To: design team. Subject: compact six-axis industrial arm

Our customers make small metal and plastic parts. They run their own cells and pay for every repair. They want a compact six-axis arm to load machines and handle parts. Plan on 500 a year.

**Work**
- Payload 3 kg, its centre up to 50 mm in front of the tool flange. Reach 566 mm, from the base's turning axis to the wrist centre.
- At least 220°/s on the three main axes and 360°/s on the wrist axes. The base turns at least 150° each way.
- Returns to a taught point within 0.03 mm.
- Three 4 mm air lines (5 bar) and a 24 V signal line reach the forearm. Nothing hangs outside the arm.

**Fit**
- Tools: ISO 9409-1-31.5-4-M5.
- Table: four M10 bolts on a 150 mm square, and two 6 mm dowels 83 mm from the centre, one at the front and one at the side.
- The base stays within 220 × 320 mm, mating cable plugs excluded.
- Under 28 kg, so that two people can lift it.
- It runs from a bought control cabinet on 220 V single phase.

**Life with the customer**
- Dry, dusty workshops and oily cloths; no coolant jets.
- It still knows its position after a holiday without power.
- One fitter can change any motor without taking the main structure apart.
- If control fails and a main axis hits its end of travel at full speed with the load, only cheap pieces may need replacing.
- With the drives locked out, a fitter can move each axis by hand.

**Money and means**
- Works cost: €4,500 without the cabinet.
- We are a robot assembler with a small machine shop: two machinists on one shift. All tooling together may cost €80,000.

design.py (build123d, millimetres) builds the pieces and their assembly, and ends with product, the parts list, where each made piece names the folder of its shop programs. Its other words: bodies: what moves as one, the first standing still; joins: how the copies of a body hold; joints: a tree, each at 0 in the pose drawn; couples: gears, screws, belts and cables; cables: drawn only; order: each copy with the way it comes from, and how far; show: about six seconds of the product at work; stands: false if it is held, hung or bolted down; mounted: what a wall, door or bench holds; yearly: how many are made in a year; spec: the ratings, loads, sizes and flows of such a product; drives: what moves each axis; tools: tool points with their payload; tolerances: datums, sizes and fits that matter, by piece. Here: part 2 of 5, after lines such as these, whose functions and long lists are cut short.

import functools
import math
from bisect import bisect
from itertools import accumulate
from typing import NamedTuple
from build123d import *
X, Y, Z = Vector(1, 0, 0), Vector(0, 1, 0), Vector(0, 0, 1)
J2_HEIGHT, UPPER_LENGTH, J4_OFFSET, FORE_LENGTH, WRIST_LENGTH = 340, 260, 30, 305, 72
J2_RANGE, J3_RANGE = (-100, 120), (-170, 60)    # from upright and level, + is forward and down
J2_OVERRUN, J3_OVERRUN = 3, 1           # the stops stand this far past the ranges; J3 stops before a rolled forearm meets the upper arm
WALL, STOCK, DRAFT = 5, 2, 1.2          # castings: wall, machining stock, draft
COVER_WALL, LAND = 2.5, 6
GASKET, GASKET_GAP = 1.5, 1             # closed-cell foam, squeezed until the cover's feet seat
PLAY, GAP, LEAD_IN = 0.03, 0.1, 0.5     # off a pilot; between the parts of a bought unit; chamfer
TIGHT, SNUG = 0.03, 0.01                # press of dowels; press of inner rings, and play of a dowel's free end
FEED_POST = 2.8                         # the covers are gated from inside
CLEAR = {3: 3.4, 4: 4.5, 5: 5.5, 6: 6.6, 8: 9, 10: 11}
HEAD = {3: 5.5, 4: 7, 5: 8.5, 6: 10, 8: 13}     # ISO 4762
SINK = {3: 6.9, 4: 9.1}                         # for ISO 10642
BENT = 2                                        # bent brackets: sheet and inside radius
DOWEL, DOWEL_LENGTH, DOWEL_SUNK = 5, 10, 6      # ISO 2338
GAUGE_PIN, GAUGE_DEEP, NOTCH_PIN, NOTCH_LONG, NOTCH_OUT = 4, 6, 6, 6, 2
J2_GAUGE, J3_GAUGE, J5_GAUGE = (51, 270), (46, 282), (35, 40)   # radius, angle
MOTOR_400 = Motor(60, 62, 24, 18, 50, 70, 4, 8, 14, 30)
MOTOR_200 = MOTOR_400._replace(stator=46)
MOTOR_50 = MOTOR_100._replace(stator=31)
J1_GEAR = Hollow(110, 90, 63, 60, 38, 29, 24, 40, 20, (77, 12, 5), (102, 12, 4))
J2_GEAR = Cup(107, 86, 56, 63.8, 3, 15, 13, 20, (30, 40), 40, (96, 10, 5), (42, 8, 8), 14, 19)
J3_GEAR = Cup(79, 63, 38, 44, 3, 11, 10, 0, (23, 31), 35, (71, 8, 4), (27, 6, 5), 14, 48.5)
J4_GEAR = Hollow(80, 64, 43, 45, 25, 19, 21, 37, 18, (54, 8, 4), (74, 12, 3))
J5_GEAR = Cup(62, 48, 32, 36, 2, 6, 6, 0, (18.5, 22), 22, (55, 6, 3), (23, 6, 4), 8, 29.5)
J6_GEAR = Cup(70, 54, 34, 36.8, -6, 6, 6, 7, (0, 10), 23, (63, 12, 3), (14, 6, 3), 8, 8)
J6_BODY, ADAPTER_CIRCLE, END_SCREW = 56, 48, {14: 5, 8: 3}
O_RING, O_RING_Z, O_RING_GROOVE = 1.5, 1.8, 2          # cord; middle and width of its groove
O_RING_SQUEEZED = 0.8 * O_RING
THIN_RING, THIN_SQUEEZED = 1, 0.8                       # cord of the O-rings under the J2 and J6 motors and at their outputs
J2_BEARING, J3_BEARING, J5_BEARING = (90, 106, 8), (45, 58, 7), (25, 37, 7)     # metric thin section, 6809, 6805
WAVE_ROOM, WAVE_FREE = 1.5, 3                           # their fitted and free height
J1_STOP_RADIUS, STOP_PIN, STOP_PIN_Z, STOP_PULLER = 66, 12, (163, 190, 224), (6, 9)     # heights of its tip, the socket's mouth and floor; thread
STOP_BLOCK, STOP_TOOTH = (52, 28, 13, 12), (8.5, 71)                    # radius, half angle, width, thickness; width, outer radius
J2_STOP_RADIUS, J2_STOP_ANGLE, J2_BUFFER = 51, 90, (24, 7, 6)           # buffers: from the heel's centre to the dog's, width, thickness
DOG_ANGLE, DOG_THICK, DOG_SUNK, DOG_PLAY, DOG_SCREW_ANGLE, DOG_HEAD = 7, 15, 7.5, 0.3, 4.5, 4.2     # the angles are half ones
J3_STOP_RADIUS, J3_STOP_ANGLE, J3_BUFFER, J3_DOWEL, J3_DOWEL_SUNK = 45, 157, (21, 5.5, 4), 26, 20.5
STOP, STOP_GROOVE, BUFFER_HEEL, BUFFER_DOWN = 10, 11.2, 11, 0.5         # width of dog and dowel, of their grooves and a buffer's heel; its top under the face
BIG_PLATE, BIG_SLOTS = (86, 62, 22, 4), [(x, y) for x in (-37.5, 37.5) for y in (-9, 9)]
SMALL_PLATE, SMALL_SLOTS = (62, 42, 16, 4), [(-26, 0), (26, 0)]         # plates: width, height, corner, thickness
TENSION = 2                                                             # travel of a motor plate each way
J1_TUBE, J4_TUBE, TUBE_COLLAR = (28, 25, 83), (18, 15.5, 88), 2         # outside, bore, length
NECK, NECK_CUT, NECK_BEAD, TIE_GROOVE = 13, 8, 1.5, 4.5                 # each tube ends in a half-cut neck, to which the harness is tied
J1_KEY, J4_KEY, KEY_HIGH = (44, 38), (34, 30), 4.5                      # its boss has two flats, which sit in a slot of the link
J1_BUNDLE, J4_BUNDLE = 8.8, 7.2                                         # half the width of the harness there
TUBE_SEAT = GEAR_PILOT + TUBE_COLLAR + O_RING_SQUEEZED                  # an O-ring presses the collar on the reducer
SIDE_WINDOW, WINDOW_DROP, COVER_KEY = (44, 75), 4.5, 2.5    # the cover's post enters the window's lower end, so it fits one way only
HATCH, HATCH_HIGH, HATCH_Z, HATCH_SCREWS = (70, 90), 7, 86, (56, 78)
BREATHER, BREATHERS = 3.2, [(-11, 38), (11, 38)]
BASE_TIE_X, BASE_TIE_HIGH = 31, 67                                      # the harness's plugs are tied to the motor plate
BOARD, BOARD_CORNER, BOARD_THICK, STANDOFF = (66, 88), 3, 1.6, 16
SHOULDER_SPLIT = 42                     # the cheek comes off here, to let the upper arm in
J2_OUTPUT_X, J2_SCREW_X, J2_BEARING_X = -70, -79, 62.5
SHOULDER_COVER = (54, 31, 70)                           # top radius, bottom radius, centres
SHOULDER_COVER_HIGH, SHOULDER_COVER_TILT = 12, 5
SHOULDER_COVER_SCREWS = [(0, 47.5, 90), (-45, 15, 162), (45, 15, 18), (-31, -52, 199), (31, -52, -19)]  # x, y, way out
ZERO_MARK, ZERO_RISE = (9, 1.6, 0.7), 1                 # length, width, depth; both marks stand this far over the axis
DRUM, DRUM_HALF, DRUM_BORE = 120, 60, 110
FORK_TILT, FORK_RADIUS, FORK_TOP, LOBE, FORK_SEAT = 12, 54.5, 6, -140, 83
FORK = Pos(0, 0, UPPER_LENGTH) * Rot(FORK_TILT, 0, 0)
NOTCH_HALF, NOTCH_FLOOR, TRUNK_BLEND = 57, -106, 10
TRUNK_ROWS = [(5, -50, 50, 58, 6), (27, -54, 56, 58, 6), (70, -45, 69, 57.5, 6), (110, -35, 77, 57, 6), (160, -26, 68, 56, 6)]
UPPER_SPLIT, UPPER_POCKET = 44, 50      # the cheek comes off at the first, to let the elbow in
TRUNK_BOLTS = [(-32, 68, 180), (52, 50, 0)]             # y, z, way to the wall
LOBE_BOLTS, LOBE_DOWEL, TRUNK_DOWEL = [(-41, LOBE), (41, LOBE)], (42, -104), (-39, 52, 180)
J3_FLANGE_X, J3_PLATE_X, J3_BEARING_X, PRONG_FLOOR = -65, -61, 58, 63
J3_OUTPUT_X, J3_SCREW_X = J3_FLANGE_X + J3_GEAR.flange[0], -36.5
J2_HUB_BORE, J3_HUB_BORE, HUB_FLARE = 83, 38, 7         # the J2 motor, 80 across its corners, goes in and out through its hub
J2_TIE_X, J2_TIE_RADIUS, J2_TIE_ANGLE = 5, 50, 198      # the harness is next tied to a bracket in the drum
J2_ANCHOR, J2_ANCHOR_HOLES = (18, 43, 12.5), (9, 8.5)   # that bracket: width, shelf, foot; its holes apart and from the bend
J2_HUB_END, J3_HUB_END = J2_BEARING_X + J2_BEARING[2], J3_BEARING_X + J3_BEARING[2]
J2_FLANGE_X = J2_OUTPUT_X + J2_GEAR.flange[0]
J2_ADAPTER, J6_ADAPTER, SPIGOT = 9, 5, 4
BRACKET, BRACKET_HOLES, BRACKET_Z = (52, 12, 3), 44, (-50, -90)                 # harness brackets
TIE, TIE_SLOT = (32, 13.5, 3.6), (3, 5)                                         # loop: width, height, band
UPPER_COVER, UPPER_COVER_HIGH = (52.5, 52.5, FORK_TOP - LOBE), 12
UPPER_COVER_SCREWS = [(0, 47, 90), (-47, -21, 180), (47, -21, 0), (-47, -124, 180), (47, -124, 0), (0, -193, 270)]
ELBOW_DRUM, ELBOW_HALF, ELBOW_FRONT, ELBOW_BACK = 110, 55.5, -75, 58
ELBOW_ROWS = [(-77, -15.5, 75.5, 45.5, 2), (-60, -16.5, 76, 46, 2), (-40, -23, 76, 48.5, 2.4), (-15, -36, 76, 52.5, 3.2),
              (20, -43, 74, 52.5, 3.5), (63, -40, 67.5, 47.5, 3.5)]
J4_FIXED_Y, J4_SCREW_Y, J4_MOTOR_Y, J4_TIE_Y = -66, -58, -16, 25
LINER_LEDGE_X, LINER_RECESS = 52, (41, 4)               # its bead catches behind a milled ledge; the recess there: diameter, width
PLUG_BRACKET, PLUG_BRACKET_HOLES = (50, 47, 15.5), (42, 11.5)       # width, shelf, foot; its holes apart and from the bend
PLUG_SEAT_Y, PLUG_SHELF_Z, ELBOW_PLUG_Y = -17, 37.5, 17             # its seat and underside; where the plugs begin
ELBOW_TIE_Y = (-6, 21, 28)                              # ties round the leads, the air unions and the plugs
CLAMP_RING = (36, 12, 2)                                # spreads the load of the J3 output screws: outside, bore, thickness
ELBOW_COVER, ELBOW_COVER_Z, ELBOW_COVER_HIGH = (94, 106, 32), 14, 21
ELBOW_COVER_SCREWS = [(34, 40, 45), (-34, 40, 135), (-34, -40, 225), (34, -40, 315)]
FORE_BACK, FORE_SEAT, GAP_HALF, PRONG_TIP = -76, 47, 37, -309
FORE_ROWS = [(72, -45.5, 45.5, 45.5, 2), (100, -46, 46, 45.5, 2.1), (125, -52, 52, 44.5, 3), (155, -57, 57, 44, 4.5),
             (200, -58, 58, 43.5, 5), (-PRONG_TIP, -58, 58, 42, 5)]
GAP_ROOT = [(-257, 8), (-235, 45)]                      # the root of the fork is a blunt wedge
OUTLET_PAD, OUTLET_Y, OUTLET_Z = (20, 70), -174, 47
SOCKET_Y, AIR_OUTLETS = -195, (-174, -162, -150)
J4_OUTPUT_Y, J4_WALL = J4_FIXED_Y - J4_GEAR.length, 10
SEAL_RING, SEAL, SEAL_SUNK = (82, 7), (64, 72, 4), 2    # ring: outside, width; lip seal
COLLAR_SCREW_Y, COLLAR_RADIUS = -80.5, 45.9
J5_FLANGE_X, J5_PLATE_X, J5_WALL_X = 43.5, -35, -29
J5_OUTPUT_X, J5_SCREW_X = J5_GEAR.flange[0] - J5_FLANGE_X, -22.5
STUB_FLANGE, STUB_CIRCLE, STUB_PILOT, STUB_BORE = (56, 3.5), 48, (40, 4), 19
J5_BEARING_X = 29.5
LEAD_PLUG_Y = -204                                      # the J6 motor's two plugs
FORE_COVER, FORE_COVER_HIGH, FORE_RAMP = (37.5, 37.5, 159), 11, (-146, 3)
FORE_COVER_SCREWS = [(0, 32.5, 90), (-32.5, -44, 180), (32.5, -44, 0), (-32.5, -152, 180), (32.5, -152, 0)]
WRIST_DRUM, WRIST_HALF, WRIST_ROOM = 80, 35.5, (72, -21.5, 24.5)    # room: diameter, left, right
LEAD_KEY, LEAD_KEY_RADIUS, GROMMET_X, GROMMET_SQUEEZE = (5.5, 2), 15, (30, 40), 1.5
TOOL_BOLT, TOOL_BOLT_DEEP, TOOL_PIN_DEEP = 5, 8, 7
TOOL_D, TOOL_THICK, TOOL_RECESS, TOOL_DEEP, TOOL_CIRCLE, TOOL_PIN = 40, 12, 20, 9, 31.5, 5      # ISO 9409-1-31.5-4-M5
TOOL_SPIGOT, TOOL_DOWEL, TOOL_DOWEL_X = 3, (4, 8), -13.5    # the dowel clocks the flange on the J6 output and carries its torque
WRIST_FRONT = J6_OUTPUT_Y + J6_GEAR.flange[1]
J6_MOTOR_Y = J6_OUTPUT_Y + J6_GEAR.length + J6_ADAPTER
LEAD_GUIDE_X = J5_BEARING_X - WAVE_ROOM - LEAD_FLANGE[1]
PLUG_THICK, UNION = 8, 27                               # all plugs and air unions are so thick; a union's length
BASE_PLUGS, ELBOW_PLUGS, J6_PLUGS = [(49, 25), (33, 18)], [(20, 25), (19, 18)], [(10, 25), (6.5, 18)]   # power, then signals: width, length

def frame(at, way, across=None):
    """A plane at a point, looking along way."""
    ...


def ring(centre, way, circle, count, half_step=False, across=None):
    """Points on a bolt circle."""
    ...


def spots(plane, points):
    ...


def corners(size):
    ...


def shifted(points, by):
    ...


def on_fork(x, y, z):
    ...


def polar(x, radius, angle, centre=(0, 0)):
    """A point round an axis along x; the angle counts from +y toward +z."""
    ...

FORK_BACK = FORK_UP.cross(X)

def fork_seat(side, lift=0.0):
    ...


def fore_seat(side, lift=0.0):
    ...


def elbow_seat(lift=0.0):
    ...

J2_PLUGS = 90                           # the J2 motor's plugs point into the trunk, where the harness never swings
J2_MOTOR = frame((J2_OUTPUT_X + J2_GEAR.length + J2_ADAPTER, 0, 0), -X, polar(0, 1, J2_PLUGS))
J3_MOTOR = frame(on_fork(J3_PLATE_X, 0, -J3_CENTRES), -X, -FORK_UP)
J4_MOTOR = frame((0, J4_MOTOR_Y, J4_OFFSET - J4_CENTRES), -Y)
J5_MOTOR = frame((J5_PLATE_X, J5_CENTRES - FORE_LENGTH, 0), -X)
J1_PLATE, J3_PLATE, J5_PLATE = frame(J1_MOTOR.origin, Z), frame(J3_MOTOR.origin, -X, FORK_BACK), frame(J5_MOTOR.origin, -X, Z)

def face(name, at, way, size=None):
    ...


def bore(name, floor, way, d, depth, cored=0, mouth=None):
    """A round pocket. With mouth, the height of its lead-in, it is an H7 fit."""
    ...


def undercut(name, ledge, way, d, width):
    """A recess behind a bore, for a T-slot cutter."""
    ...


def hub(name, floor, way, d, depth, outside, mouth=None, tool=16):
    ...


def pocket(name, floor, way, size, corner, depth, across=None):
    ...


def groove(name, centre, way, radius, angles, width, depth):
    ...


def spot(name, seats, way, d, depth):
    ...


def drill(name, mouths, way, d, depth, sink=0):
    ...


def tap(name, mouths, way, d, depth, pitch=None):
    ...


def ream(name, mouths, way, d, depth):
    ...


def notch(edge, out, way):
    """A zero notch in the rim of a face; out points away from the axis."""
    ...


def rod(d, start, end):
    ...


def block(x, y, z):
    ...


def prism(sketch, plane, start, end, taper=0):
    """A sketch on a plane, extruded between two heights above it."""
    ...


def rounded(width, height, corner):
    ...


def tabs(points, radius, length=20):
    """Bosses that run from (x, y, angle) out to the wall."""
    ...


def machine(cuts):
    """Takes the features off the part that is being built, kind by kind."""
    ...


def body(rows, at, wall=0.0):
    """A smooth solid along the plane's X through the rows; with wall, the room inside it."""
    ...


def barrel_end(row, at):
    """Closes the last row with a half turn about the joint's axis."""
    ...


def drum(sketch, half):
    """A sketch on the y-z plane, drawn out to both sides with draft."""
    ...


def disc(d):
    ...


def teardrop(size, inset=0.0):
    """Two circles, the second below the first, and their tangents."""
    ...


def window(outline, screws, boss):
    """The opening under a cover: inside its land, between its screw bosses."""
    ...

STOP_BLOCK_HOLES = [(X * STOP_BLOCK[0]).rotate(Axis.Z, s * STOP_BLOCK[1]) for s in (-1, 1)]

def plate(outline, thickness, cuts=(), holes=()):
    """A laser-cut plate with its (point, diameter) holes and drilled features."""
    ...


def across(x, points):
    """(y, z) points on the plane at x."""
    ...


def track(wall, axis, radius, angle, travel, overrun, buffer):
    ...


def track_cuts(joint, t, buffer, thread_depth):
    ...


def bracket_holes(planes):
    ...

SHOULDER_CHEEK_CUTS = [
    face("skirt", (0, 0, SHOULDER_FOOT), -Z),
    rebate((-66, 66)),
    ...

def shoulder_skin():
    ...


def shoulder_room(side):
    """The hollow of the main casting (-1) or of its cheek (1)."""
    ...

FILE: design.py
def make_shoulder_cheek():
    with BuildPart() as p:
        add(shoulder_skin() & block((SHOULDER_SPLIT - 3, 99), (-99, 99), (0, 499)))
        add(shoulder_room(1), mode=Mode.SUBTRACT)
        machine(SHOULDER_CHEEK_CUTS)
    return p.part


# ================================================================ upper arm
ALONG_ARM = Plane((0, 0, 0), x_dir=Z, z_dir=-X)
J3_AXIS = (0, UPPER_LENGTH)
J2_FIXED_HOLES = ring((J2_FLANGE_X, 0, 0), X, *J2_GEAR.fixed[:2])
J3_FIXED_HOLES = ring((J3_FLANGE_X, *J3_AXIS), X, *J3_GEAR.fixed[:2], True)
J3_PLATE_HOLES = spots(J3_PLATE, BIG_SLOTS)
UPPER_BOLTS = across(UPPER_SPLIT, TRUNK_BOLTS) + [on_fork(UPPER_SPLIT, *q) for q in LOBE_BOLTS]
UPPER_DOWELS = [*across(UPPER_SPLIT, [TRUNK_DOWEL]), on_fork(UPPER_SPLIT, *LOBE_DOWEL)]
DOG_SEAT = frame(X * (DOG_SUNK - DRUM_HALF), -X, polar(0, 1, J2_STOP_ANGLE))
DOG_HOLES = [(X * J2_STOP_RADIUS).rotate(Axis.Z, s * DOG_SCREW_ANGLE) for s in (-1, 1)]
J3_STOP_AT = polar(-ELBOW_HALF, J3_STOP_RADIUS, J3_STOP_ANGLE)
J3_TRACK = track(-NOTCH_HALF, J3_AXIS, J3_STOP_RADIUS, J3_STOP_ANGLE, J3_RANGE, J3_OVERRUN, J3_BUFFER)
BRACKETS = [frame(on_fork(FORK_SEAT, 0, z), X, FORK_BACK) for z in BRACKET_Z]
BRACKET_POINTS = bracket_holes(BRACKETS)
UPPER_ARM_CUTS = [
    face("cheek face", (UPPER_SPLIT, 0, 0), X),
    tap("cheek screws", UPPER_BOLTS, X, 5, 11.5),
    ream("cheek dowels", UPPER_DOWELS, X, DOWEL - TIGHT, DOWEL_SUNK),
    bore("J2 flange seat", (J2_FLANGE_X, 0, 0), X, J2_GEAR.outer + 1, STOCK + 1, J2_GEAR.nose - 2 * STOCK),
    bore("J2 pilot", (-DRUM_HALF - 3, 0, 0), X, J2_GEAR.nose, J2_FLANGE_X + DRUM_HALF + 4, J2_GEAR.nose - 2 * STOCK, J2_FLANGE_X + DRUM_HALF + 3),
    tap("J2 flange screws", J2_FIXED_HOLES, X, 5, 12.5),
    *track_cuts("J3", J3_TRACK, J3_BUFFER, 7.5),
    ream("J3 gauge hole", [polar(-NOTCH_HALF, *J3_GAUGE, J3_AXIS)], X, GAUGE_PIN, STOCK + 1 - J3_FLANGE_X - NOTCH_HALF),
    face("cover seat", (-FORK_SEAT, 0, 0), -X),
    tap("cover screws", spots(fork_seat(-1), UPPER_COVER_SCREWS), -X, 4, 9.5),
    bore("J3 flange seat", (J3_FLANGE_X, *J3_AXIS), -X, J3_GEAR.outer + 2, STOCK + 1, J3_GEAR.nose - 2 * STOCK),
    bore("J3 pilot", (1 - NOTCH_HALF, *J3_AXIS), -X, J3_GEAR.nose, 2 - NOTCH_HALF - J3_FLANGE_X, J3_GEAR.nose - 2 * STOCK, 1 - NOTCH_HALF - J3_FLANGE_X),
    tap("J3 flange screws", J3_FIXED_HOLES, -X, 4, 9.5),
    pocket("motor plate seat", J3_PLATE.origin, -X, (BIG_PLATE[0] + 2, BIG_PLATE[1] + 2 * TENSION + 1), BIG_PLATE[2] + 1, FORK_SEAT + J3_PLATE_X + 1, FORK_BACK),
    tap("motor plate screws", J3_PLATE_HOLES, -X, 4, 9),
    bore("drum end", (-DRUM_HALF, 0, 0), -X, DRUM + 2, STOCK + 1, J2_GEAR.nose - 2 * STOCK),
    groove("seat of the J2 dog", DOG_SEAT.origin, -X, J2_STOP_RADIUS, [s * DOG_ANGLE - J2_STOP_ANGLE for s in (-1, 1)], STOP + DOG_PLAY, DOG_SUNK),
    tap("dog screws", spots(DOG_SEAT, [(q.X, q.Y) for q in DOG_HOLES]), -X, 4, J2_FLANGE_X - DOG_SEAT.origin.X + 1.5),
    ream("J2 gauge hole", [polar(-DRUM_HALF, *J2_GAUGE)], -X, GAUGE_PIN, GAUGE_DEEP),
]
UPPER_CHEEK_CUTS = [
    face("cheek face", (UPPER_SPLIT, 0, 0), -X),
    ream("cheek dowels", UPPER_DOWELS, -X, DOWEL + SNUG, DOWEL_LENGTH - DOWEL_SUNK + 1),
    drill("cheek screws", UPPER_BOLTS, -X, CLEAR[5], UPPER_POCKET - UPPER_SPLIT + 0.5),
    bore("J3 bearing seat", (J3_HUB_END + WAVE_ROOM, *J3_AXIS), -X, J3_BEARING[1], 10.5, J3_BEARING[1] - 6, J3_HUB_END + WAVE_ROOM - NOTCH_HALF),
    face("cover seat", (FORK_SEAT, 0, 0), X),
    tap("cover screws", spots(fork_seat(1), UPPER_COVER_SCREWS), X, 4, 9.5),
    tap("bracket screws", BRACKET_POINTS, X, 3, 7),
    spot("screw pockets", shifted(UPPER_BOLTS, X * (UPPER_POCKET - UPPER_SPLIT)), X, 11, 12),
    bore("hub end", (J2_HUB_END, 0, 0), X, J2_BEARING[0] + 14, STOCK + 1, J2_HUB_BORE - 2 * STOCK),
    bore("hub bore", (DRUM_HALF - 8, 0, 0), X, J2_HUB_BORE, J2_HUB_END - DRUM_HALF + 9, J2_HUB_BORE - 2 * STOCK, J2_HUB_END - DRUM_HALF + 8),
    hub("J2 journal", (J2_BEARING_X, 0, 0), X, J2_BEARING[0] + SNUG, J2_BEARING[2] + 1, J2_BEARING[0] + 20, J2_BEARING[2]),
    hub("drum end", (DRUM_HALF, 0, 0), X, J2_BEARING[0] + 5, J2_BEARING_X - DRUM_HALF + 1, DRUM + 6),
]


@functools.cache
def fork_notch(wall=0.0):
    """The round-bottomed gap between the prongs."""
    with BuildSketch() as s:
        with Locations((0, NOTCH_FLOOR + NOTCH_HALF + 100)):
            SlotCenterToCenter(200, 2 * (NOTCH_HALF + wall), rotation=90)
    return FORK * prism(s.sketch, Plane.XZ, -90, 90)


@functools.cache
def upper_skin():
    """The whole link, before the notch."""
    trunk = body(TRUNK_ROWS, ALONG_ARM)
    fork = FORK * drum(Pos(0, FORK_TOP) * teardrop((FORK_RADIUS, FORK_RADIUS, FORK_TOP - LOBE)), FORK_SEAT + STOCK)
    with BuildPart() as p:
        add([trunk, fork])
        fillet(new_edges(trunk, fork, combined=p.part), TRUNK_BLEND)
        add(drum(disc(DRUM + 1), DRUM_HALF + STOCK))
        add(prism(disc(J2_BEARING[0] + 9), Plane.YZ, DRUM_HALF, J2_HUB_END + STOCK, 3))
        mark = frame((-DRUM_HALF + ZERO_MARK[0] / 2 - 1, -DRUM / 2, ZERO_RISE), -Y)
        add(prism(rounded(ZERO_MARK[0] + 4, ZERO_MARK[1], 0.5), mark, -0.7 - ZERO_MARK[2], 2, -10), mode=Mode.SUBTRACT)
    return p.part


@functools.cache
def upper_room(side):
    """The hollow of the main casting (-1) or of its cheek (1)."""
    lobe, wall_plane = on_fork(0, 0, LOBE), frame((0, 0, 0), X)
    fork_plane, inner = frame(on_fork(0, 0, 0), X, FORK_BACK), 2 * (FORK_RADIUS - LAND - 0.5)
    opening = window(teardrop(UPPER_COVER, LAND - 1), UPPER_COVER_SCREWS, 5)
    lugs = [(y, z, 0 if y > 0 else 180) for y, z in [*LOBE_BOLTS, LOBE_DOWEL]]
    with BuildPart() as p:
        add(body(TRUNK_ROWS, ALONG_ARM, WALL))
        if side < 0:
            add(prism(teardrop((inner / 2 - 1, inner / 2 - 1, -LOBE)), fork_plane, J3_PLATE_X + 7, UPPER_SPLIT + 8))
            add(rod(DRUM - 4, (-70, 0, 0), (J2_FLANGE_X + STOCK, 0, 0)), mode=Mode.SUBTRACT)
            span = (UPPER_SPLIT - 17, 70)
        else:
            add(rod(inner - 2, lobe + X * (UPPER_SPLIT - 8), lobe + X * (PRONG_FLOOR + 1)))
            span = (0, UPPER_POCKET + STOCK)
        add(fork_notch(WALL), mode=Mode.SUBTRACT)
        add(prism(tabs(lugs, 6 if side < 0 else 5), fork_plane, *span), mode=Mode.SUBTRACT)
        add(prism(tabs(TRUNK_BOLTS, 6 if side < 0 else 9), wall_plane, span[0], 70), mode=Mode.SUBTRACT)
        add(prism(tabs([TRUNK_DOWEL], 6), wall_plane, span[0], 70), mode=Mode.SUBTRACT)
        add(rod(DRUM_BORE, (J2_FLANGE_X + STOCK, 0, 0), (DRUM_HALF - WALL - 1, 0, 0)))
        if side < 0:
            add(prism(opening, fork_seat(-1), -J3_FLANGE_X + STOCK - FORK_SEAT, 8))
            add(prism(Pos(0, -2) * rounded(MOTOR_200.frame + 3, MOTOR_200.frame + 9, 7), frame(J3_MOTOR.origin, X, FORK_BACK), -8, 9))
            add(rod(J3_GEAR.nose - 2 * STOCK, (J3_FLANGE_X - 4, *J3_AXIS), (3 - NOTCH_HALF, *J3_AXIS)))
            add(rod(J2_GEAR.nose - 2 * STOCK, (-DRUM_HALF - 8, 0, 0), (0, 0, 0)))
        else:
            add(prism(opening, fork_seat(1), PRONG_FLOOR - FORK_SEAT, 8) - rod(J3_BEARING[1] + 11, (0, *J3_AXIS), (J3_BEARING_X + 11, *J3_AXIS)))
            add([rod(8, q + X * (PRONG_FLOOR - FORK_SEAT - 1), q + X * 9) for q in BRACKET_POINTS], mode=Mode.SUBTRACT)
            add(rod(J3_BEARING[1] - 6, (NOTCH_HALF - 3, *J3_AXIS), (FORK_SEAT, *J3_AXIS)))
            add(rod(J2_HUB_BORE - 2 * STOCK, (0, 0, 0), (J2_HUB_END + 8, 0, 0)))
            throat = J2_HUB_BORE / 2 - STOCK        # the hub's inner mouth is flared for the harness
            add(Solid.make_cone(throat + HUB_FLARE + 1, throat - 1, HUB_FLARE + 2, frame((DRUM_HALF - WALL - 2, 0, 0), X)))
    return p.part


def make_upper_arm():
    with BuildPart() as p:
        add(upper_skin() & block((-99, UPPER_SPLIT + 3), (-199, 199), (-99, 399)))
        add(fork_notch(), mode=Mode.SUBTRACT)
        add(upper_room(-1), mode=Mode.SUBTRACT)
        machine(UPPER_ARM_CUTS)
    return p.part


def make_upper_arm_cheek():
    with BuildPart() as p:
        add(upper_skin() & block((UPPER_SPLIT - 3, 99), (-199, 199), (-99, 399)))
        add(fork_notch(), mode=Mode.SUBTRACT)
        add(upper_room(1), mode=Mode.SUBTRACT)
        machine(UPPER_CHEEK_CUTS)
    return p.part


# ================================================================ elbow
ALONG_ELBOW = Plane((0, 0, 0), x_dir=Y, z_dir=X)
J3_OUTPUT_SEATS, CLAMP_RING_AT = ring((J3_SCREW_X, 0, 0), X, *J3_GEAR.output[:2], True), X * (J3_SCREW_X - CLAMP_RING[2])
J4_FIXED_SEATS = ring((0, J4_SCREW_Y, J4_OFFSET), Y, *J4_GEAR.fixed[:2], True)
J4_PLATE_HOLES = spots(J4_MOTOR.offset(SMALL_PLATE[3]), SMALL_SLOTS)
PLUG_SHELF = frame((0, PLUG_SEAT_Y + 2 * BENT, PLUG_SHELF_Z), Z)


def foot_holes(shelf, holes):
    """Where the screws of a bent bracket enter its seat."""
    return [shelf.from_local_coords((s * holes[0] / 2, -2 * BENT, 2 * BENT + holes[1])) for s in (-1, 1)]


PLUG_BRACKET_POINTS = foot_holes(PLUG_SHELF, PLUG_BRACKET_HOLES)
ELBOW_CUTS = [
    face("drive side", (-ELBOW_HALF, 0, 0), -X),
    bore("J3 nose recess", (J3_OUTPUT_X - J3_GEAR.proud + 0.5, 0, 0), -X, J3_GEAR.nose + 2, 13, 12),
    bore("J3 pilot", (J3_OUTPUT_X, 0, 0), -X, J3_GEAR.hub, J3_GEAR.proud, 12, J3_GEAR.proud - 0.5),
    drill("J3 output screws", shifted(J3_OUTPUT_SEATS, X * (J3_OUTPUT_X - J3_SCREW_X)), -X, CLEAR[5], CLAMP_RING_AT.X - J3_OUTPUT_X + 0.5),
    ream("J3 stop dowel", [J3_STOP_AT], -X, STOP - TIGHT, J3_DOWEL_SUNK),
    ream("J3 gauge hole", [polar(-ELBOW_HALF, *J3_GAUGE)], -X, GAUGE_PIN, GAUGE_DEEP),
    face("hub end", (J3_HUB_END, 0, 0), X),
    hub("J3 journal", (J3_BEARING_X, 0, 0), X, J3_BEARING[0] + SNUG, J3_BEARING[2] + 1, J3_BEARING[0] + 20, J3_BEARING[2]),
    hub("cable side", (ELBOW_HALF, 0, 0), X, J3_BEARING[0] + 4, J3_BEARING_X - ELBOW_HALF + 1, ELBOW_DRUM + 6),
    bore("hub bore", (ELBOW_HALF - 8, 0, 0), X, J3_HUB_BORE, J3_HUB_END - ELBOW_HALF + 9, J3_HUB_BORE - 2 * STOCK),
    undercut("ledge for the liner", X * LINER_LEDGE_X, X, *LINER_RECESS),
    bore("clamp ring seat", CLAMP_RING_AT, X, J3_HUB_BORE - 1, CLAMP_RING[2] + STOCK + 1, 12),
    face("snout", (0, ELBOW_FRONT, 0), -Y),
    notch((-FORE_ROWS[0][2], ELBOW_FRONT, J4_OFFSET), -X, -Y),
    bore("J4 seat", (0, J4_FIXED_Y, J4_OFFSET), -Y, J4_GEAR.body + 2, 10, J4_GEAR.pilot - 2 * STOCK),
    bore("J4 pilot", (0, J4_SCREW_Y + 3, J4_OFFSET), -Y, J4_GEAR.pilot, J4_SCREW_Y - J4_FIXED_Y + 4, J4_GEAR.pilot - 2 * STOCK, J4_SCREW_Y - J4_FIXED_Y + 3),
    drill("J4 screws", shifted(J4_FIXED_SEATS, Y * (J4_FIXED_Y - J4_SCREW_Y)), -Y, CLEAR[4], J4_SCREW_Y - J4_FIXED_Y + 0.5),
    face("cover seat", (0, ELBOW_BACK, 0), Y),
    tap("cover screws", spots(elbow_seat(), ELBOW_COVER_SCREWS), Y, 4, 9.5),
    spot("J4 screw seats", J4_FIXED_SEATS, Y, 10, STOCK + 1),
    spot("motor plate seats", J4_PLATE_HOLES, Y, 14, STOCK + 2),
    tap("motor plate screws", J4_PLATE_HOLES, Y, 3, 8),
    spot("bracket seats", PLUG_BRACKET_POINTS, Y, 14, STOCK + 1),
    tap("bracket screws", PLUG_BRACKET_POINTS, Y, 3, 7.5),
]


@functools.cache
def elbow_skin():
    with BuildPart() as p:
        add(body(ELBOW_ROWS, ALONG_ELBOW))
        add(drum(disc(ELBOW_DRUM + 1), ELBOW_HALF + STOCK))
        add(prism(disc(J3_BEARING[0] + 8), Plane.YZ, ELBOW_HALF, J3_HUB_END + STOCK, 3))
    return p.part


@functools.cache
def elbow_room():
    snout, side = Vector(0, 0, J4_OFFSET), ELBOW_HALF - WALL - 0.5
    with BuildPart() as p:
        add(body([*ELBOW_ROWS, (72, *ELBOW_ROWS[-1][1:])], ALONG_ELBOW, WALL) & block((-99, 99), (J4_SCREW_Y + STOCK, 68), (-99, 99)))
        add(rod(ELBOW_DRUM - 2 * WALL - 1, X * -side, X * side))
        add(rod(J3_GEAR.nose + 13, X * -60, X * (J3_SCREW_X + STOCK)), mode=Mode.SUBTRACT)
        add(prism(tabs([(J3_STOP_AT.Y, J3_STOP_AT.Z, J3_STOP_ANGLE)], STOP, 30), Plane.YZ, -60, J3_DOWEL_SUNK + WALL - 0.5 - ELBOW_HALF), mode=Mode.SUBTRACT)
        add(prism(tabs([(0, 0, J3_GAUGE[1])], 5, 60), Plane.YZ, -60, GAUGE_DEEP + WALL - ELBOW_HALF), mode=Mode.SUBTRACT)
        pegs = tabs([(q.X, -q.Z, 0 if q.X > 0 else 180) for q in J4_PLATE_HOLES], 4, 40)
        add(prism(pegs, frame((0, 0, 0), Y), -60, J4_PLATE_HOLES[0].Y + STOCK + 1) - block((31.5, 60), (-24, 0), (-30, 30)) - block((-60, -31.5), (-24, 0), (-30, 30)), mode=Mode.SUBTRACT)
        add(prism(tabs(ELBOW_COVER_SCREWS, 5), elbow_seat(), -15, 12), mode=Mode.SUBTRACT)
        add(prism(tabs([(q.X, -q.Z, 270) for q in PLUG_BRACKET_POINTS], 4), frame((0, 0, 0), Y), PLUG_SEAT_Y - 11, PLUG_SEAT_Y + STOCK), mode=Mode.SUBTRACT)
        add(rod(J4_GEAR.pilot - 2 * STOCK, snout + Y * (ELBOW_FRONT - 8), snout + Y * (J4_SCREW_Y + 4)))
        add(rod(J3_HUB_BORE - 2 * STOCK, X * 40, X * (J3_HUB_END + 8)))
        add(rod(12, X * (J3_OUTPUT_X - 8), X * -20))
        add(rod(J3_GEAR.nose - 2, X * (-ELBOW_HALF - 8), X * (J3_OUTPUT_X - J3_GEAR.proud - STOCK)))
    return p.part


def make_elbow_housing():
    with BuildPart() as p:
        add(elbow_skin())
        add(elbow_room(), mode=Mode.SUBTRACT)
        machine(ELBOW_CUTS)
    return p.part


# ================================================================ forearm
ALONG_FORE = Plane((0, 0, 0), x_dir=-Y, z_dir=Z)
J5_AXIS = (-FORE_LENGTH, 0)
J4_OUTPUT_HOLES = ring((0, J4_OUTPUT_Y, 0), Y, *J4_GEAR.output[:2], True)
J5_FIXED_HOLES = ring((-J5_FLANGE_X, *J5_AXIS), X, *J5_GEAR.fixed[:2])
J5_PLATE_HOLES = spots(J5_PLATE, SMALL_SLOTS)
STUB_HOLES = ring((J5_FLANGE_X, *J5_AXIS), X, STUB_CIRCLE, 4, True)
COLLAR_WAYS = ring((0, 0, 0), Y, 2, 4, True)
J6_BRACKET = frame((FORE_SEAT, LEAD_PLUG_Y, 0), X, Z)
J6_BRACKET_POINTS = bracket_holes([J6_BRACKET])

FOREARM_CUTS = [
    face("skirt", (0, FORE_BACK, 0), Y),
    notch((-FORE_ROWS[0][2], FORE_BACK, 0), -X, Y),
    bore("J4 flange seat", (0, J4_OUTPUT_Y, 0), Y, SEAL_RING[0], FORE_BACK - J4_OUTPUT_Y + 1, 28, FORE_BACK - J4_OUTPUT_Y),
    bore("J4 pilot", (0, J4_OUTPUT_Y - TUBE_SEAT, 0), Y, J4_GEAR.pilot, TUBE_SEAT + 1, 28, TUBE_SEAT),
    pocket("slot for the tube", (0, J4_OUTPUT_Y - J4_WALL - 1, 0), Y, (J4_KEY[0] + 3, J4_KEY[1]), 9, KEY_HIGH, Z),
    tap("J4 flange screws", J4_OUTPUT_HOLES, Y, 3, J4_WALL + 1.5),
    face("drive side", (-FORE_SEAT, 0, 0), -X),
    tap("cover screws", spots(fore_seat(-1), FORE_COVER_SCREWS), -X, 3, 6),
    bore("J5 flange seat", (-J5_FLANGE_X, *J5_AXIS), -X, J5_GEAR.outer + 1, 6, J5_GEAR.nose - 2 * STOCK),
    bore("J5 pilot", (1 - GAP_HALF, *J5_AXIS), -X, J5_GEAR.nose, J5_FLANGE_X - GAP_HALF + 2, J5_GEAR.nose - 2 * STOCK, J5_FLANGE_X - GAP_HALF + 1),
    tap("J5 flange screws", J5_FIXED_HOLES, -X, 3, 8),
    pocket("motor plate seat", J5_PLATE.origin, -X, (SMALL_PLATE[0] + 1, SMALL_PLATE[1] + 2 * TENSION + 1), SMALL_PLATE[2], 13, Z),
    tap("motor plate screws", J5_PLATE_HOLES, -X, 3, 7.5),
    face("cable side", (FORE_SEAT, 0, 0), X),
    tap("cover screws", spots(fore_seat(1), FORE_COVER_SCREWS), X, 3, 6),
    bore("stub seat", (J5_FLANGE_X, *J5_AXIS), X, STUB_FLANGE[0] + 1, 6, STUB_PILOT[0] - 2 * STOCK),
    bore("stub pilot", (GAP_HALF - 1, *J5_AXIS), X, STUB_PILOT[0], J5_FLANGE_X - GAP_HALF + 2, STUB_PILOT[0] - 2 * STOCK, J5_FLANGE_X - GAP_HALF + 1),
    tap("stub screws", STUB_HOLES, X, 3, 8),
    tap("bracket screws", J6_BRACKET_POINTS, X, 3, 7),
    ream("J5 gauge hole", [polar(J5_FLANGE_X + STOCK, *J5_GAUGE, J5_AXIS)], X, GAUGE_PIN, J5_FLANGE_X + STOCK - GAP_HALF + 1),
    face("outlet pad", (0, OUTLET_Y, OUTLET_Z), Z, (OUTLET_PAD[0] + 10, OUTLET_PAD[1] + 10)),
    tap("signal socket", [(0, SOCKET_Y, OUTLET_Z)], Z, 8, 12, 1),
    tap("air outlets", [(0, y, OUTLET_Z) for y in AIR_OUTLETS], Z, 5, 11),
    *[drill("seal ring screw", [w * COLLAR_RADIUS + Y * COLLAR_SCREW_Y], w, CLEAR[3], 5.5, SINK[3]) for w in COLLAR_WAYS],
]


def fork_gap(wall=0.0):
    """The gap for the wrist; its faces open by the draft from the middle."""
    (y0, z0), (y1, z1) = GAP_ROOT
    half, lean = GAP_HALF + wall, 60 * math.tan(math.radians(DRAFT))
    root = [(y0 + wall - 0.3, 0), (y0 + wall, z0), (y1 + wall, z1), (y1 + wall + 9, 60), (-400, 60)]
    with BuildPart() as p:
        with BuildSketch(Plane.YZ):
            Polygon(*root, *[(y, -z) for y, z in root[:0:-1]], align=None)
        extrude(amount=70, both=True)
        with BuildSketch(Plane.XZ):
            Polygon((half, 0), (half + lean, 61), (-half - lean, 61), (-half, 0), (-half - lean, -61), (half + lean, -61), align=None)
        extrude(amount=500, both=True, mode=Mode.INTERSECT)
    return p.part


@functools.cache
def fore_skin():
    with BuildPart() as p:
        add(body(FORE_ROWS, ALONG_FORE))
        add(barrel_end(FORE_ROWS[-1], ALONG_FORE))
        add(fork_gap(), mode=Mode.SUBTRACT)
        add(prism(Pos(0, OUTLET_Y) * rounded(*OUTLET_PAD, 5), Plane.XY, OUTLET_Z - 6, OUTLET_Z + STOCK, 5))
    return p.part


@functools.cache
def fore_room():
    back, floor = J4_OUTPUT_Y - J4_WALL, J5_FLANGE_X + STOCK - FORE_SEAT
    opening = window(teardrop(FORE_COVER, LAND), FORE_COVER_SCREWS, 4.5)
    with BuildPart() as p:
        add(body(FORE_ROWS, ALONG_FORE, WALL) & block((J5_WALL_X, FORE_SEAT - 11), (-270, back), (-99, 99)))
        add(prism(opening, fore_seat(1), -14, 0) & block((0, 99), (-270, back - 8), (-99, 99)))
        add(prism(opening, fore_seat(-1), -J5_PLATE_X + STOCK - FORE_SEAT, 0) & block((-99, 0), (-270, back - 8), (-99, 99)))
        add(fork_gap(WALL + 1), mode=Mode.SUBTRACT)
        for side, d in ((-1, J5_GEAR.nose), (1, STUB_PILOT[0])):
            add(prism(opening, fore_seat(side), floor, 8))
            add(rod(d - 2 * STOCK, (side * (GAP_HALF - 3), *J5_AXIS), (side * FORE_SEAT, *J5_AXIS)))
        add(prism(tabs([(q.Y, q.Z, math.copysign(90, q.Z)) for q in J6_BRACKET_POINTS], 4), Plane.YZ, FORE_SEAT - 12, FORE_SEAT + 9), mode=Mode.SUBTRACT)
        add(prism(Pos(0, 2) * rounded(MOTOR_50.frame + 3, MOTOR_50.frame + 9, 5), frame(J5_MOTOR.origin, X, -Z), -4, 8))
        add(rod(28, Y * (back - 2), Y * (J4_OUTPUT_Y + 4)))
        add(rod(SEAL_RING[0] - 2 * STOCK, Y * (J4_OUTPUT_Y + STOCK), Y * (FORE_BACK + 8)))
    return p.part


def make_forearm():
    with BuildPart() as p:
        add(fore_skin())
        add(fore_room(), mode=Mode.SUBTRACT)
        machine(FOREARM_CUTS)
    return p.part


# ================================================================ wrist
J5_OUTPUT_SEATS = ring((J5_SCREW_X, 0, 0), X, *J5_GEAR.output[:2], True)
J6_FIXED_HOLES = ring((0, WRIST_FRONT, 0), Y, *J6_GEAR.fixed[:2], True)
WRIST_CUTS = [
    face("drive side", (-WRIST_HALF, 0, 0), -X),
    bore("J5 nose recess", (J5_OUTPUT_X - J5_GEAR.proud + 0.5, 0, 0), -X, J5_GEAR.nose + 2, 10, 10),
    bore("J5 pilot", (J5_OUTPUT_X, 0, 0), -X, J5_GEAR.hub, J5_GEAR.proud, 10, J5_GEAR.proud - 0.5),
    drill("J5 output screws", shifted(J5_OUTPUT_SEATS, X * (J5_OUTPUT_X - J5_SCREW_X)), -X, CLEAR[4], J5_SCREW_X - J5_OUTPUT_X + 0.5),
    face("cable side", (WRIST_HALF, 0, 0), X),
    bore("J5 bearing seat", (LEAD_GUIDE_X, 0, 0), X, J5_BEARING[1], WRIST_HALF - LEAD_GUIDE_X + 1.5, J5_BEARING[1] - 4, WRIST_HALF - LEAD_GUIDE_X),
    spot("notch for the lead guide", [(LEAD_GUIDE_X - LEAD_KEY[1] - 1, LEAD_KEY_RADIUS, 0)], X, LEAD_KEY[0] + 0.5, LEAD_KEY[1] + 1),
    spot("J5 screw seats", J5_OUTPUT_SEATS, X, 9, 2.5),
    ream("J5 gauge hole", [polar(WRIST_HALF, *J5_GAUGE)], X, GAUGE_PIN, GAUGE_DEEP),
    face("J6 face", (0, WRIST_FRONT, 0), -Y),
    notch((0, WRIST_FRONT, -J6_GEAR.outer / 2), -Z, -Y),
    bore("J6 pilot", (0, J6_MOTOR_Y + 3.5, 0), -Y, J6_BODY, J6_MOTOR_Y + 4.5 - WRIST_FRONT, J6_BODY - 2 * STOCK, J6_MOTOR_Y + 3.5 - WRIST_FRONT),
    tap("J6 flange screws", J6_FIXED_HOLES, -Y, 3, 7.5),
]


@functools.cache
def wrist_skin():
    with BuildPart() as p:
        add(drum(disc(WRIST_DRUM + 1), WRIST_HALF + STOCK))
        add(rod(J6_GEAR.outer, Y * (WRIST_FRONT - STOCK - 2), Y * -5))
    return p.part


@functools.cache
def wrist_room():
    d, left, right = WRIST_ROOM
    with BuildPart() as p:
        add(rod(d, X * left, X * right))
        fillet(p.edges().filter_by(GeomType.CIRCLE), 3)
        add(rod(J6_BODY - 2 * STOCK, Y * (WRIST_FRONT - 8), Y * (J6_MOTOR_Y + 3)))
        add(block((left, right), (J6_MOTOR_Y, -10), (-21, 21)) & rod(J6_BODY, Y * -40, Y * 0))
        add(rod(J5_BEARING[1] - 4, X * 20, X * (WRIST_HALF + 8)))
        add(rod(10, X * -34, X * 0))
        add(rod(J5_GEAR.nose - 2, X * (-WRIST_HALF - 8), X * (J5_OUTPUT_X - J5_GEAR.proud - STOCK + 0.5)))
    return p.part


def make_wrist_body():
    with BuildPart() as p:
        add(wrist_skin())
        add(wrist_room(), mode=Mode.SUBTRACT)
        machine(WRIST_CUTS)
    return p.part


# ================================================================ moulded covers and their gaskets
class Cover(NamedTuple):
    outline: object     # inset -> sketch
    high: float
    edge: float
    taper: float
    screws: list
    thread: int
    seat: float
    post: tuple
    tilt: float = 0
    ramp: tuple = ()
    breathers: tuple = ()
    feet: float = GASKET_GAP


COVERS = {
    "shoulder": Cover(functools.partial(teardrop, SHOULDER_COVER), SHOULDER_COVER_HIGH, 6, 9, SHOULDER_COVER_SCREWS, 4, 3.5, (43, -14), SHOULDER_COVER_TILT),
    "upper": Cover(functools.partial(teardrop, UPPER_COVER), UPPER_COVER_HIGH, 6, 6, UPPER_COVER_SCREWS, 4, 3.5, (41, -73)),
    "fore": Cover(functools.partial(teardrop, FORE_COVER), FORE_COVER_HIGH, 6, 6, FORE_COVER_SCREWS, 3, 3, (27, -95), ramp=FORE_RAMP),
    "elbow": Cover(lambda i=0: rounded(*(v - k * i for v, k in zip(ELBOW_COVER, (2, 2, 1)))), ELBOW_COVER_HIGH, 12, 8, ELBOW_COVER_SCREWS, 4, 3.5, (32, 0)),
    "battery": Cover(lambda i=0: rounded(HATCH[0] - 2 * i, HATCH[1] - 2 * i, 6 - i), HATCH_HIGH, 3, 3,
                     [(x, y, 90 - math.copysign(90, x)) for x, y in corners(HATCH_SCREWS)], 3, 3, (0, -36), breathers=BREATHERS, feet=0),
}


@functools.cache
def pillow(name, inset=0.0):
    """A cover's outer shape, or with inset the room inside it."""
    c = COVERS[name]
    sunk = (5 if c.tilt else 0) + (1 if inset else 0)
    outline = c.outline(inset - (sunk - 1) * math.tan(math.radians(c.taper)) * bool(c.tilt))
    with BuildPart() as p:
        extrude(Plane.XY.offset(-sunk) * outline, c.high - inset + sunk, taper=c.taper)
        fillet(p.faces().sort_by(Axis.Z)[-1].edges(), c.edge - inset)
    solid = p.part.rotate(Axis.X, c.tilt)
    if c.ramp:
        start, low = c.ramp
        tail = -FORE_COVER[2] - FORE_COVER[1]
        solid = solid.split(Plane((0, start, c.high - inset), z_dir=(0, low - c.high, start - tail)), Keep.BOTTOM)
    return solid & block((-99, 99), (-299, 99), (-1 if inset else 0, 40))


def cover_pockets(name):
    """The screw pockets, screw holes and breathers."""
    c = COVERS[name]
    pockets = prism(tabs(c.screws, HEAD[c.thread] / 2 + 0.6), Plane.XY, c.seat, c.high + 8, -2)
    holes = [Solid.make_cone(CLEAR[c.thread] / 2, CLEAR[c.thread] / 2 + 0.1, c.feet + c.seat + 0.5, Plane((x, y, -c.feet))) for x, y, _ in c.screws]
    return [pockets, *holes, *[Solid.make_cone(BREATHER / 2, BREATHER / 2 + 0.1, COVER_WALL + 0.5, Plane((*q, c.high - COVER_WALL))) for q in c.breathers]]


def cover_room(name):
    c = COVERS[name]
    bosses = prism(tabs(c.screws, HEAD[c.thread] / 2 + 2.4), Plane.XY, -1.5, c.high + 8, -2)
    return pillow(name, COVER_WALL) - bosses - prism(Pos(c.post) * disc(FEED_POST), Plane.XY, -1.5, c.high + 8, -0.7)


def cover_feet(name):
    """Under each screw the cover stands on the casting, so that no screw clamps through foam; the feed post ends level with them, or is the cover's key."""
    c = COVERS[name]
    post = Pos(c.post) * disc(FEED_POST + 0.03)
    feet = tabs(c.screws, CLEAR[c.thread] / 2 + 1, 1.2) + post if c.feet else post
    return prism(feet, Plane.XY, 0, -(c.feet or COVER_KEY), 1).solids()


def cover(name):
    with BuildPart() as p:
        add(pillow(name))
        add(cover_room(name), mode=Mode.SUBTRACT)
        for foot in cover_feet(name):
            add(foot)
        for tool in cover_pockets(name):
            add(tool, mode=Mode.SUBTRACT)
    return p.part


def gasket(name):
    """It passes inside the screws, notched round the cover's feet."""
    c = COVERS[name]
    round_foot = CLEAR[c.thread] / 2 + 1.2
    with BuildPart() as p:
        with BuildSketch():
            add(c.outline())
            add(window(c.outline(LAND), c.screws, round_foot + 3.2), mode=Mode.SUBTRACT)
            add(tabs(c.screws, round_foot), mode=Mode.SUBTRACT)
        extrude(amount=GASKET)
    return p.part


def make_shoulder_cover():
    return cover("shoulder")


def make_upper_arm_cover():
    return cover("upper")


def make_forearm_cover():
    return cover("fore")


def make_elbow_cover():
    return cover("elbow")


def make_battery_cover():
    return cover("battery")


def make_shoulder_gasket():
    return gasket("shoulder")


def make_upper_arm_gasket():
    return gasket("upper")


def make_forearm_gasket():
    return gasket("fore")


def make_elbow_gasket():
    return gasket("elbow")


# ================================================================ turned and laser-cut pieces but for the tool flange
def broken(profile, *which):
    """The profile with a lead-in at the corners of those numbers."""
    out = []
    for k, corner in enumerate(profile):
        for other in (profile[k - 1], profile[(k + 1) % len(profile)]) if k in which else (corner,):
            far = math.dist(corner, other) or 1
            out.append(tuple(round(a + (b - a) * LEAD_IN / far, 4) for a, b in zip(corner, other)))
    return out


def lathe_part(profile, cuts=()):
    with BuildPart() as p:
        with BuildSketch(Plane.XZ):
            Polygon(*profile, align=None)
        revolve(axis=Axis.Z)
        machine(cuts)
    return p.part


def adapter_profile(outside, thick, gear, motor):
    """A ring whose spigot (+z) enters the reducer and carries an O-ring; its bore is the motor's pilot, and a second O-ring lies in its mouth."""
    r, hole, root = (gear.flex + 2 * GAP - PLAY) / 2, motor.pilot / 2, gear.flex / 2 + GAP - O_RING_SQUEEZED
    low, high, mouth, seat = O_RING_Z - O_RING_GROOVE / 2, O_RING_Z + O_RING_GROOVE / 2, hole + 2 * THIN_RING, THIN_SQUEEZED - thick
    return broken([(hole, seat), (mouth, seat), (mouth, -thick), (outside / 2, -thick), (outside / 2, 0),
                   (r, 0), (r, low), (root, low), (root, high), (r, high), (r, SPIGOT), (hole, SPIGOT)], 0, 3, 10)


def motor_holes(motor, z):
    return ring((0, 0, z), Z, motor.circle, 4, True)


def tube_profile(size, key, gear):
    """Neck with the tie's groove, boss, collar from z = 0, and tube."""
    r, hole, collar = size[0] / 2, size[1] / 2, gear.pilot / 2 - GAP
    bead, low, high = r + NECK_BEAD, TIE_Z - TIE_GROOVE / 2, TIE_Z + TIE_GROOVE / 2
    return broken([(hole, -NECK), (bead, -NECK), (bead, low), (r, low), (r, high), (bead, high), (bead, -KEY_HIGH), (key[0] / 2, -KEY_HIGH),
                   (key[0] / 2, 0), (collar, 0), (collar, TUBE_COLLAR), (r, TUBE_COLLAR), (r, size[2]), (hole, size[2])], 0, 13)


def tube_cuts(key):
    cut = (56, 30)
    flats = [pocket("flat", (0, s * (key[1] / 2 - GAP + cut[1] / 2), -0.5), -Z, cut, 9, KEY_HIGH) for s in (-1, 1)]
    return [pocket("half of the neck", (cut[1] / 2, 0, NECK_CUT - NECK), -Z, cut[::-1], 9, NECK_CUT + 0.5), *flats]


J2_ADAPTER_PROFILE = adapter_profile(J2_GEAR.outer, J2_ADAPTER, J2_GEAR, MOTOR_400)
J6_ADAPTER_PROFILE = adapter_profile(J6_BODY - 1, J6_ADAPTER, J6_GEAR, MOTOR_50)
J2_SHELF = frame(polar(J2_MOTOR.origin.X + 2 * BENT, J2_TIE_RADIUS + BENT, J2_TIE_ANGLE), polar(0, -1, J2_TIE_ANGLE), polar(0, -1, J2_TIE_ANGLE + 90))
J2_ANCHOR_POINTS = foot_holes(J2_SHELF, J2_ANCHOR_HOLES)
J2_ADAPTER_CUTS = [drill("reducer screws", ring((0, 0, -J2_ADAPTER), Z, *J2_GEAR.fixed[:2]), -Z, CLEAR[5], J2_ADAPTER + 0.5),
                   tap("motor screws", [q.rotate(Axis.Z, -J2_PLUGS) for q in motor_holes(MOTOR_400, -J2_ADAPTER)], -Z, 4, J2_ADAPTER - 1),
                   tap("bracket screws", [(q.Y, -q.Z, -J2_ADAPTER) for q in J2_ANCHOR_POINTS], -Z, 3, 7)]
J6_ADAPTER_CUTS = [drill("reducer screws", ring((0, 0, -J6_ADAPTER), Z, ADAPTER_CIRCLE, 4), -Z, CLEAR[3], J6_ADAPTER + 0.5),
                   tap("motor screws", motor_holes(MOTOR_50, -J6_ADAPTER), -Z, 3, J6_ADAPTER + 1)]
TIE_Z = NECK_CUT / 2 - NECK
J1_TUBE_CUTS, J4_TUBE_CUTS = tube_cuts(J1_KEY), tube_cuts(J4_KEY)
J1_TUBE_PROFILE, J4_TUBE_PROFILE = tube_profile(J1_TUBE, J1_KEY, J1_GEAR), tube_profile(J4_TUBE, J4_KEY, J4_GEAR)
STUB_END = J5_FLANGE_X - J5_BEARING_X
STUB_PROFILE = broken([(STUB_BORE / 2, -STUB_FLANGE[1]), (STUB_FLANGE[0] / 2, -STUB_FLANGE[1]), (STUB_FLANGE[0] / 2, 0), ((STUB_PILOT[0] - PLAY) / 2, 0),
                       ((STUB_PILOT[0] - PLAY) / 2, STUB_PILOT[1]), (J5_BEARING[0] / 2 + 1.7, STUB_PILOT[1]),
                       (J5_BEARING[0] / 2 + 1.7, STUB_END - J5_BEARING[2]), ((J5_BEARING[0] + SNUG) / 2, STUB_END - J5_BEARING[2]),
                       ((J5_BEARING[0] + SNUG) / 2, STUB_END), (STUB_BORE / 2, STUB_END)], 0, 4, 8, 9)
STUB_CUTS = [drill("screws", ring((0, 0, -STUB_FLANGE[1]), Z, STUB_CIRCLE, 4, True), -Z, CLEAR[3], STUB_FLANGE[1] + 0.5)]
SEAL_RING_Y = FORE_BACK - 0.5
SEAL_RING_PROFILE = broken([(SEAL[1] / 2 - 2, -SEAL_RING[1]), ((SEAL_RING[0] - PLAY) / 2, -SEAL_RING[1]), ((SEAL_RING[0] - PLAY) / 2, 0),
                            (SEAL[1] / 2, 0), (SEAL[1] / 2, -SEAL[2] - SEAL_SUNK), (SEAL[1] / 2 - 2, -SEAL[2] - SEAL_SUNK)], 1, 3)
SEAL_RING_CUTS = [tap("screw", [w * (SEAL_RING[0] / 2) + Z * (COLLAR_SCREW_Y - SEAL_RING_Y)], w, 3, 6.5) for w in ring((0, 0, 0), Z, 2, 4, True)]
TOOL_FLOOR, TOOL_DOWEL_SUNK = TOOL_THICK - TOOL_DEEP, TOOL_DOWEL[1] / 2 + 0.5
TOOL_PROFILE = broken([(0, -TOOL_SPIGOT), ((J6_GEAR.centre - PLAY) / 2, -TOOL_SPIGOT), ((J6_GEAR.centre - PLAY) / 2, 0), (TOOL_D / 2, 0), (TOOL_D / 2, TOOL_THICK),
                       (TOOL_RECESS / 2, TOOL_THICK), (TOOL_RECESS / 2, TOOL_FLOOR), (0, TOOL_FLOOR)], 1, 4, 5)
TOOL_CUTS = [tap("tool screws", ring((0, 0, TOOL_THICK), Z, TOOL_CIRCLE, 4, True), Z, TOOL_BOLT, TOOL_BOLT_DEEP),
             ream("tool pin", [(TOOL_CIRCLE / 2, 0, TOOL_THICK)], Z, TOOL_PIN, TOOL_PIN_DEEP),
             ream("dowel", [(TOOL_DOWEL_X, 0, 0)], -Z, TOOL_DOWEL[0] - TIGHT, TOOL_DOWEL_SUNK),
             drill("J6 output screws", ring((0, 0, TOOL_FLOOR), Z, *J6_GEAR.output[:2], True), Z, CLEAR[3], TOOL_FLOOR + 0.5)]
BIG_PLATE_CUTS = [tap("motor screws", motor_holes(MOTOR_400, BIG_PLATE[3]), Z, MOTOR_400.screw, BIG_PLATE[3] + 2)]
SMALL_PLATE_CUTS = [tap("motor screws", motor_holes(MOTOR_50, SMALL_PLATE[3]), Z, MOTOR_50.screw, SMALL_PLATE[3] + 2)]


def make_j1_cable_tube():
    return lathe_part(J1_TUBE_PROFILE, J1_TUBE_CUTS)


def make_j4_cable_tube():
    return lathe_part(J4_TUBE_PROFILE, J4_TUBE_CUTS)


def make_j2_motor_adapter():
    return lathe_part(J2_ADAPTER_PROFILE, J2_ADAPTER_CUTS)


def make_j6_motor_adapter():
    return lathe_part(J6_ADAPTER_PROFILE, J6_ADAPTER_CUTS)


def make_wrist_stub():
    return lathe_part(STUB_PROFILE, STUB_CUTS)


def make_seal_ring():
    return lathe_part(SEAL_RING_PROFILE, SEAL_RING_CUTS)


def make_tool_flange():
    return lathe_part(TOOL_PROFILE, TOOL_CUTS)


def motor_plate(size, slots, motor, cuts, ties=()):
    with BuildSketch() as outline:
        RectangleRounded(*size[:3])
        Circle(motor.pilot / 2 + 0.3, mode=Mode.SUBTRACT)
        with Locations(slots):
            SlotCenterToCenter(2 * TENSION, CLEAR[motor.screw], rotation=90, mode=Mode.SUBTRACT)
        for x in ties:
            with Locations((x, 0)):
                RectangleRounded(*TIE_SLOT, 0.5, mode=Mode.SUBTRACT)
    return plate(outline.sketch, size[3], cuts)


def make_large_motor_plate():
    return motor_plate(BIG_PLATE, BIG_SLOTS, MOTOR_400, BIG_PLATE_CUTS, (-BASE_TIE_X, BASE_TIE_X))


def make_small_motor_plate():
    return motor_plate(SMALL_PLATE, SMALL_SLOTS, MOTOR_50, SMALL_PLATE_CUTS)


# Ties, drawn tight over their brackets: width and height of the loop
J2_TIE, J6_TIE = (TIE[0], TIE[1] - BRACKET[2] + BENT), (J6_PLUGS[0][0] + J6_PLUGS[1][0] + 1, BRACKET[2] + PLUG_THICK + 1)
ELBOW_TIES = [(2 * J4_BUNDLE + 1, BENT + 2 * J4_BUNDLE + 1.5), (3 * PLUG_THICK + 1, BENT + PLUG_THICK + 1),
              (ELBOW_PLUGS[0][0] + ELBOW_PLUGS[1][0] + 1, BENT + 2 * PLUG_THICK + 2)]


def make_harness_bracket():
    with BuildSketch() as outline:
        RectangleRounded(*BRACKET[:2], 3)
        for width in (TIE[0], J6_TIE[0]):
            with GridLocations(width, 0, 2, 1):
                RectangleRounded(*TIE_SLOT, 0.5, mode=Mode.SUBTRACT)
        with GridLocations(BRACKET_HOLES, 0, 2, 1):
            Circle(CLEAR[3] / 2, mode=Mode.SUBTRACT)
    return plate(outline.sketch, BRACKET[2])


def make_clamp_ring():
    with BuildSketch() as outline:
        Circle(CLAMP_RING[0] / 2)
        Circle(CLAMP_RING[1] / 2, mode=Mode.SUBTRACT)
        with Locations(ring((0, 0, 0), Z, *J3_GEAR.output[:2], True)):
            Circle(CLEAR[5] / 2, mode=Mode.SUBTRACT)
    return plate(outline.sketch, CLAMP_RING[2])


def bracket_legs(size, holes, ties):
    """Shelf and foot of a bent bracket, each from the bend on; ties: the places of their slots in the shelf."""
    legs = []
    for length in size[1:]:
        with BuildSketch() as leg:
            Rectangle(size[0], length, align=(Align.CENTER, Align.MIN))
            fillet(leg.vertices().group_by(Axis.Y)[-1], 3)
            if legs:
                with Locations([(s * holes[0] / 2, holes[1]) for s in (-1, 1)]):
                    Circle(CLEAR[3] / 2, mode=Mode.SUBTRACT)
            else:
                with Locations(ties):
                    RectangleRounded(*TIE_SLOT, 0.5, mode=Mode.SUBTRACT)
        legs.append(leg.sketch)
    return legs


def j2_anchor_legs():
    return bracket_legs(J2_ANCHOR, J2_ANCHOR_HOLES, [Pos(0, J2_TIE_X - J2_SHELF.origin.X + s * TIE[0] / 2) * Rot(0, 0, 90) for s in (-1, 1)])


def plug_bracket_legs():
    return bracket_legs(PLUG_BRACKET, PLUG_BRACKET_HOLES, [Pos(s * w / 2, y - PLUG_SHELF.origin.Y) for (w, _), y in zip(ELBOW_TIES, ELBOW_TIE_Y) for s in (-1, 1)])


def bent_bracket(shelf, foot):
    """The shelf lies on z = 0, and the foot stands up behind y = 0."""
    with BuildPart() as p:
        extrude(shelf, BENT)
        revolve(p.faces().sort_by(Axis.Y)[0], Axis((0, 0, 2 * BENT), -X), 90)
        extrude(Plane((0, -BENT, 2 * BENT), x_dir=X, z_dir=-Y) * foot, BENT)
    return p.part


def make_j2_harness_bracket():
    return bent_bracket(*j2_anchor_legs())


def make_plug_bracket():
    return bent_bracket(*plug_bracket_legs())


def make_battery_board():
    return plate(rounded(*BOARD, BOARD_CORNER), BOARD_THICK, holes=[(q, 3.2) for q in corners(HATCH_SCREWS)])


# ================================================================ end stops
STOP_PIN_LONG = STOP_PIN_Z[2] - STOP_PIN_Z[0]
STOP_PIN_PROFILE = broken([(0, 0), ((STOP_PIN + TIGHT) / 2, 0), ((STOP_PIN + TIGHT) / 2, STOP_PIN_LONG), (0, STOP_PIN_LONG)], 1, 2)
STOP_PIN_CUTS = [tap("puller thread", [(0, 0, 0)], -Z, *STOP_PULLER)]
STOP_BLOCK_CUTS = [drill("screws", shifted(STOP_BLOCK_HOLES, Z * STOP_BLOCK[3]), Z, CLEAR[6], STOP_BLOCK[3] + 0.5)]
DOG_SEATS = shifted(DOG_HOLES, Z * (DOG_THICK - DOG_HEAD))
DOG_CUTS = [spot("screw seats", DOG_SEATS, Z, HEAD[4] + 0.5, DOG_HEAD + 0.5), drill("screws", DOG_SEATS, Z, CLEAR[4], DOG_THICK - DOG_HEAD + 0.5)]


def arc_bar(radius, half_angle, width):
    with BuildSketch() as s:
        SlotArc(Edge.make_circle(radius, start_angle=-half_angle, end_angle=half_angle), width)
    return s.sketch


def make_j1_stop_pin():
    return lathe_part(STOP_PIN_PROFILE, STOP_PIN_CUTS)


def make_j1_stop_block():
    (radius, _, width, thick), (tooth, tip) = STOP_BLOCK, STOP_TOOTH
    with BuildSketch() as outline:
        add(arc_bar(*STOP_BLOCK[:3]))
        with Locations(((radius + tip) / 2, 0)):
            Rectangle(tip - radius, tooth)
        fillet([v for v in outline.vertices() if abs(abs(v.Y) - tooth / 2) < 0.01], 2)
    return plate(outline.sketch, thick, STOP_BLOCK_CUTS)


def dog_outline():
    return arc_bar(J2_STOP_RADIUS, DOG_ANGLE, STOP)


def make_j2_stop_dog():
    return plate(dog_outline(), DOG_THICK, DOG_CUTS)


def buffer_cuts(size):
    return [drill("screw", [(0, 0, size[2])], Z, CLEAR[3], size[2] + 0.5, SINK[3])]
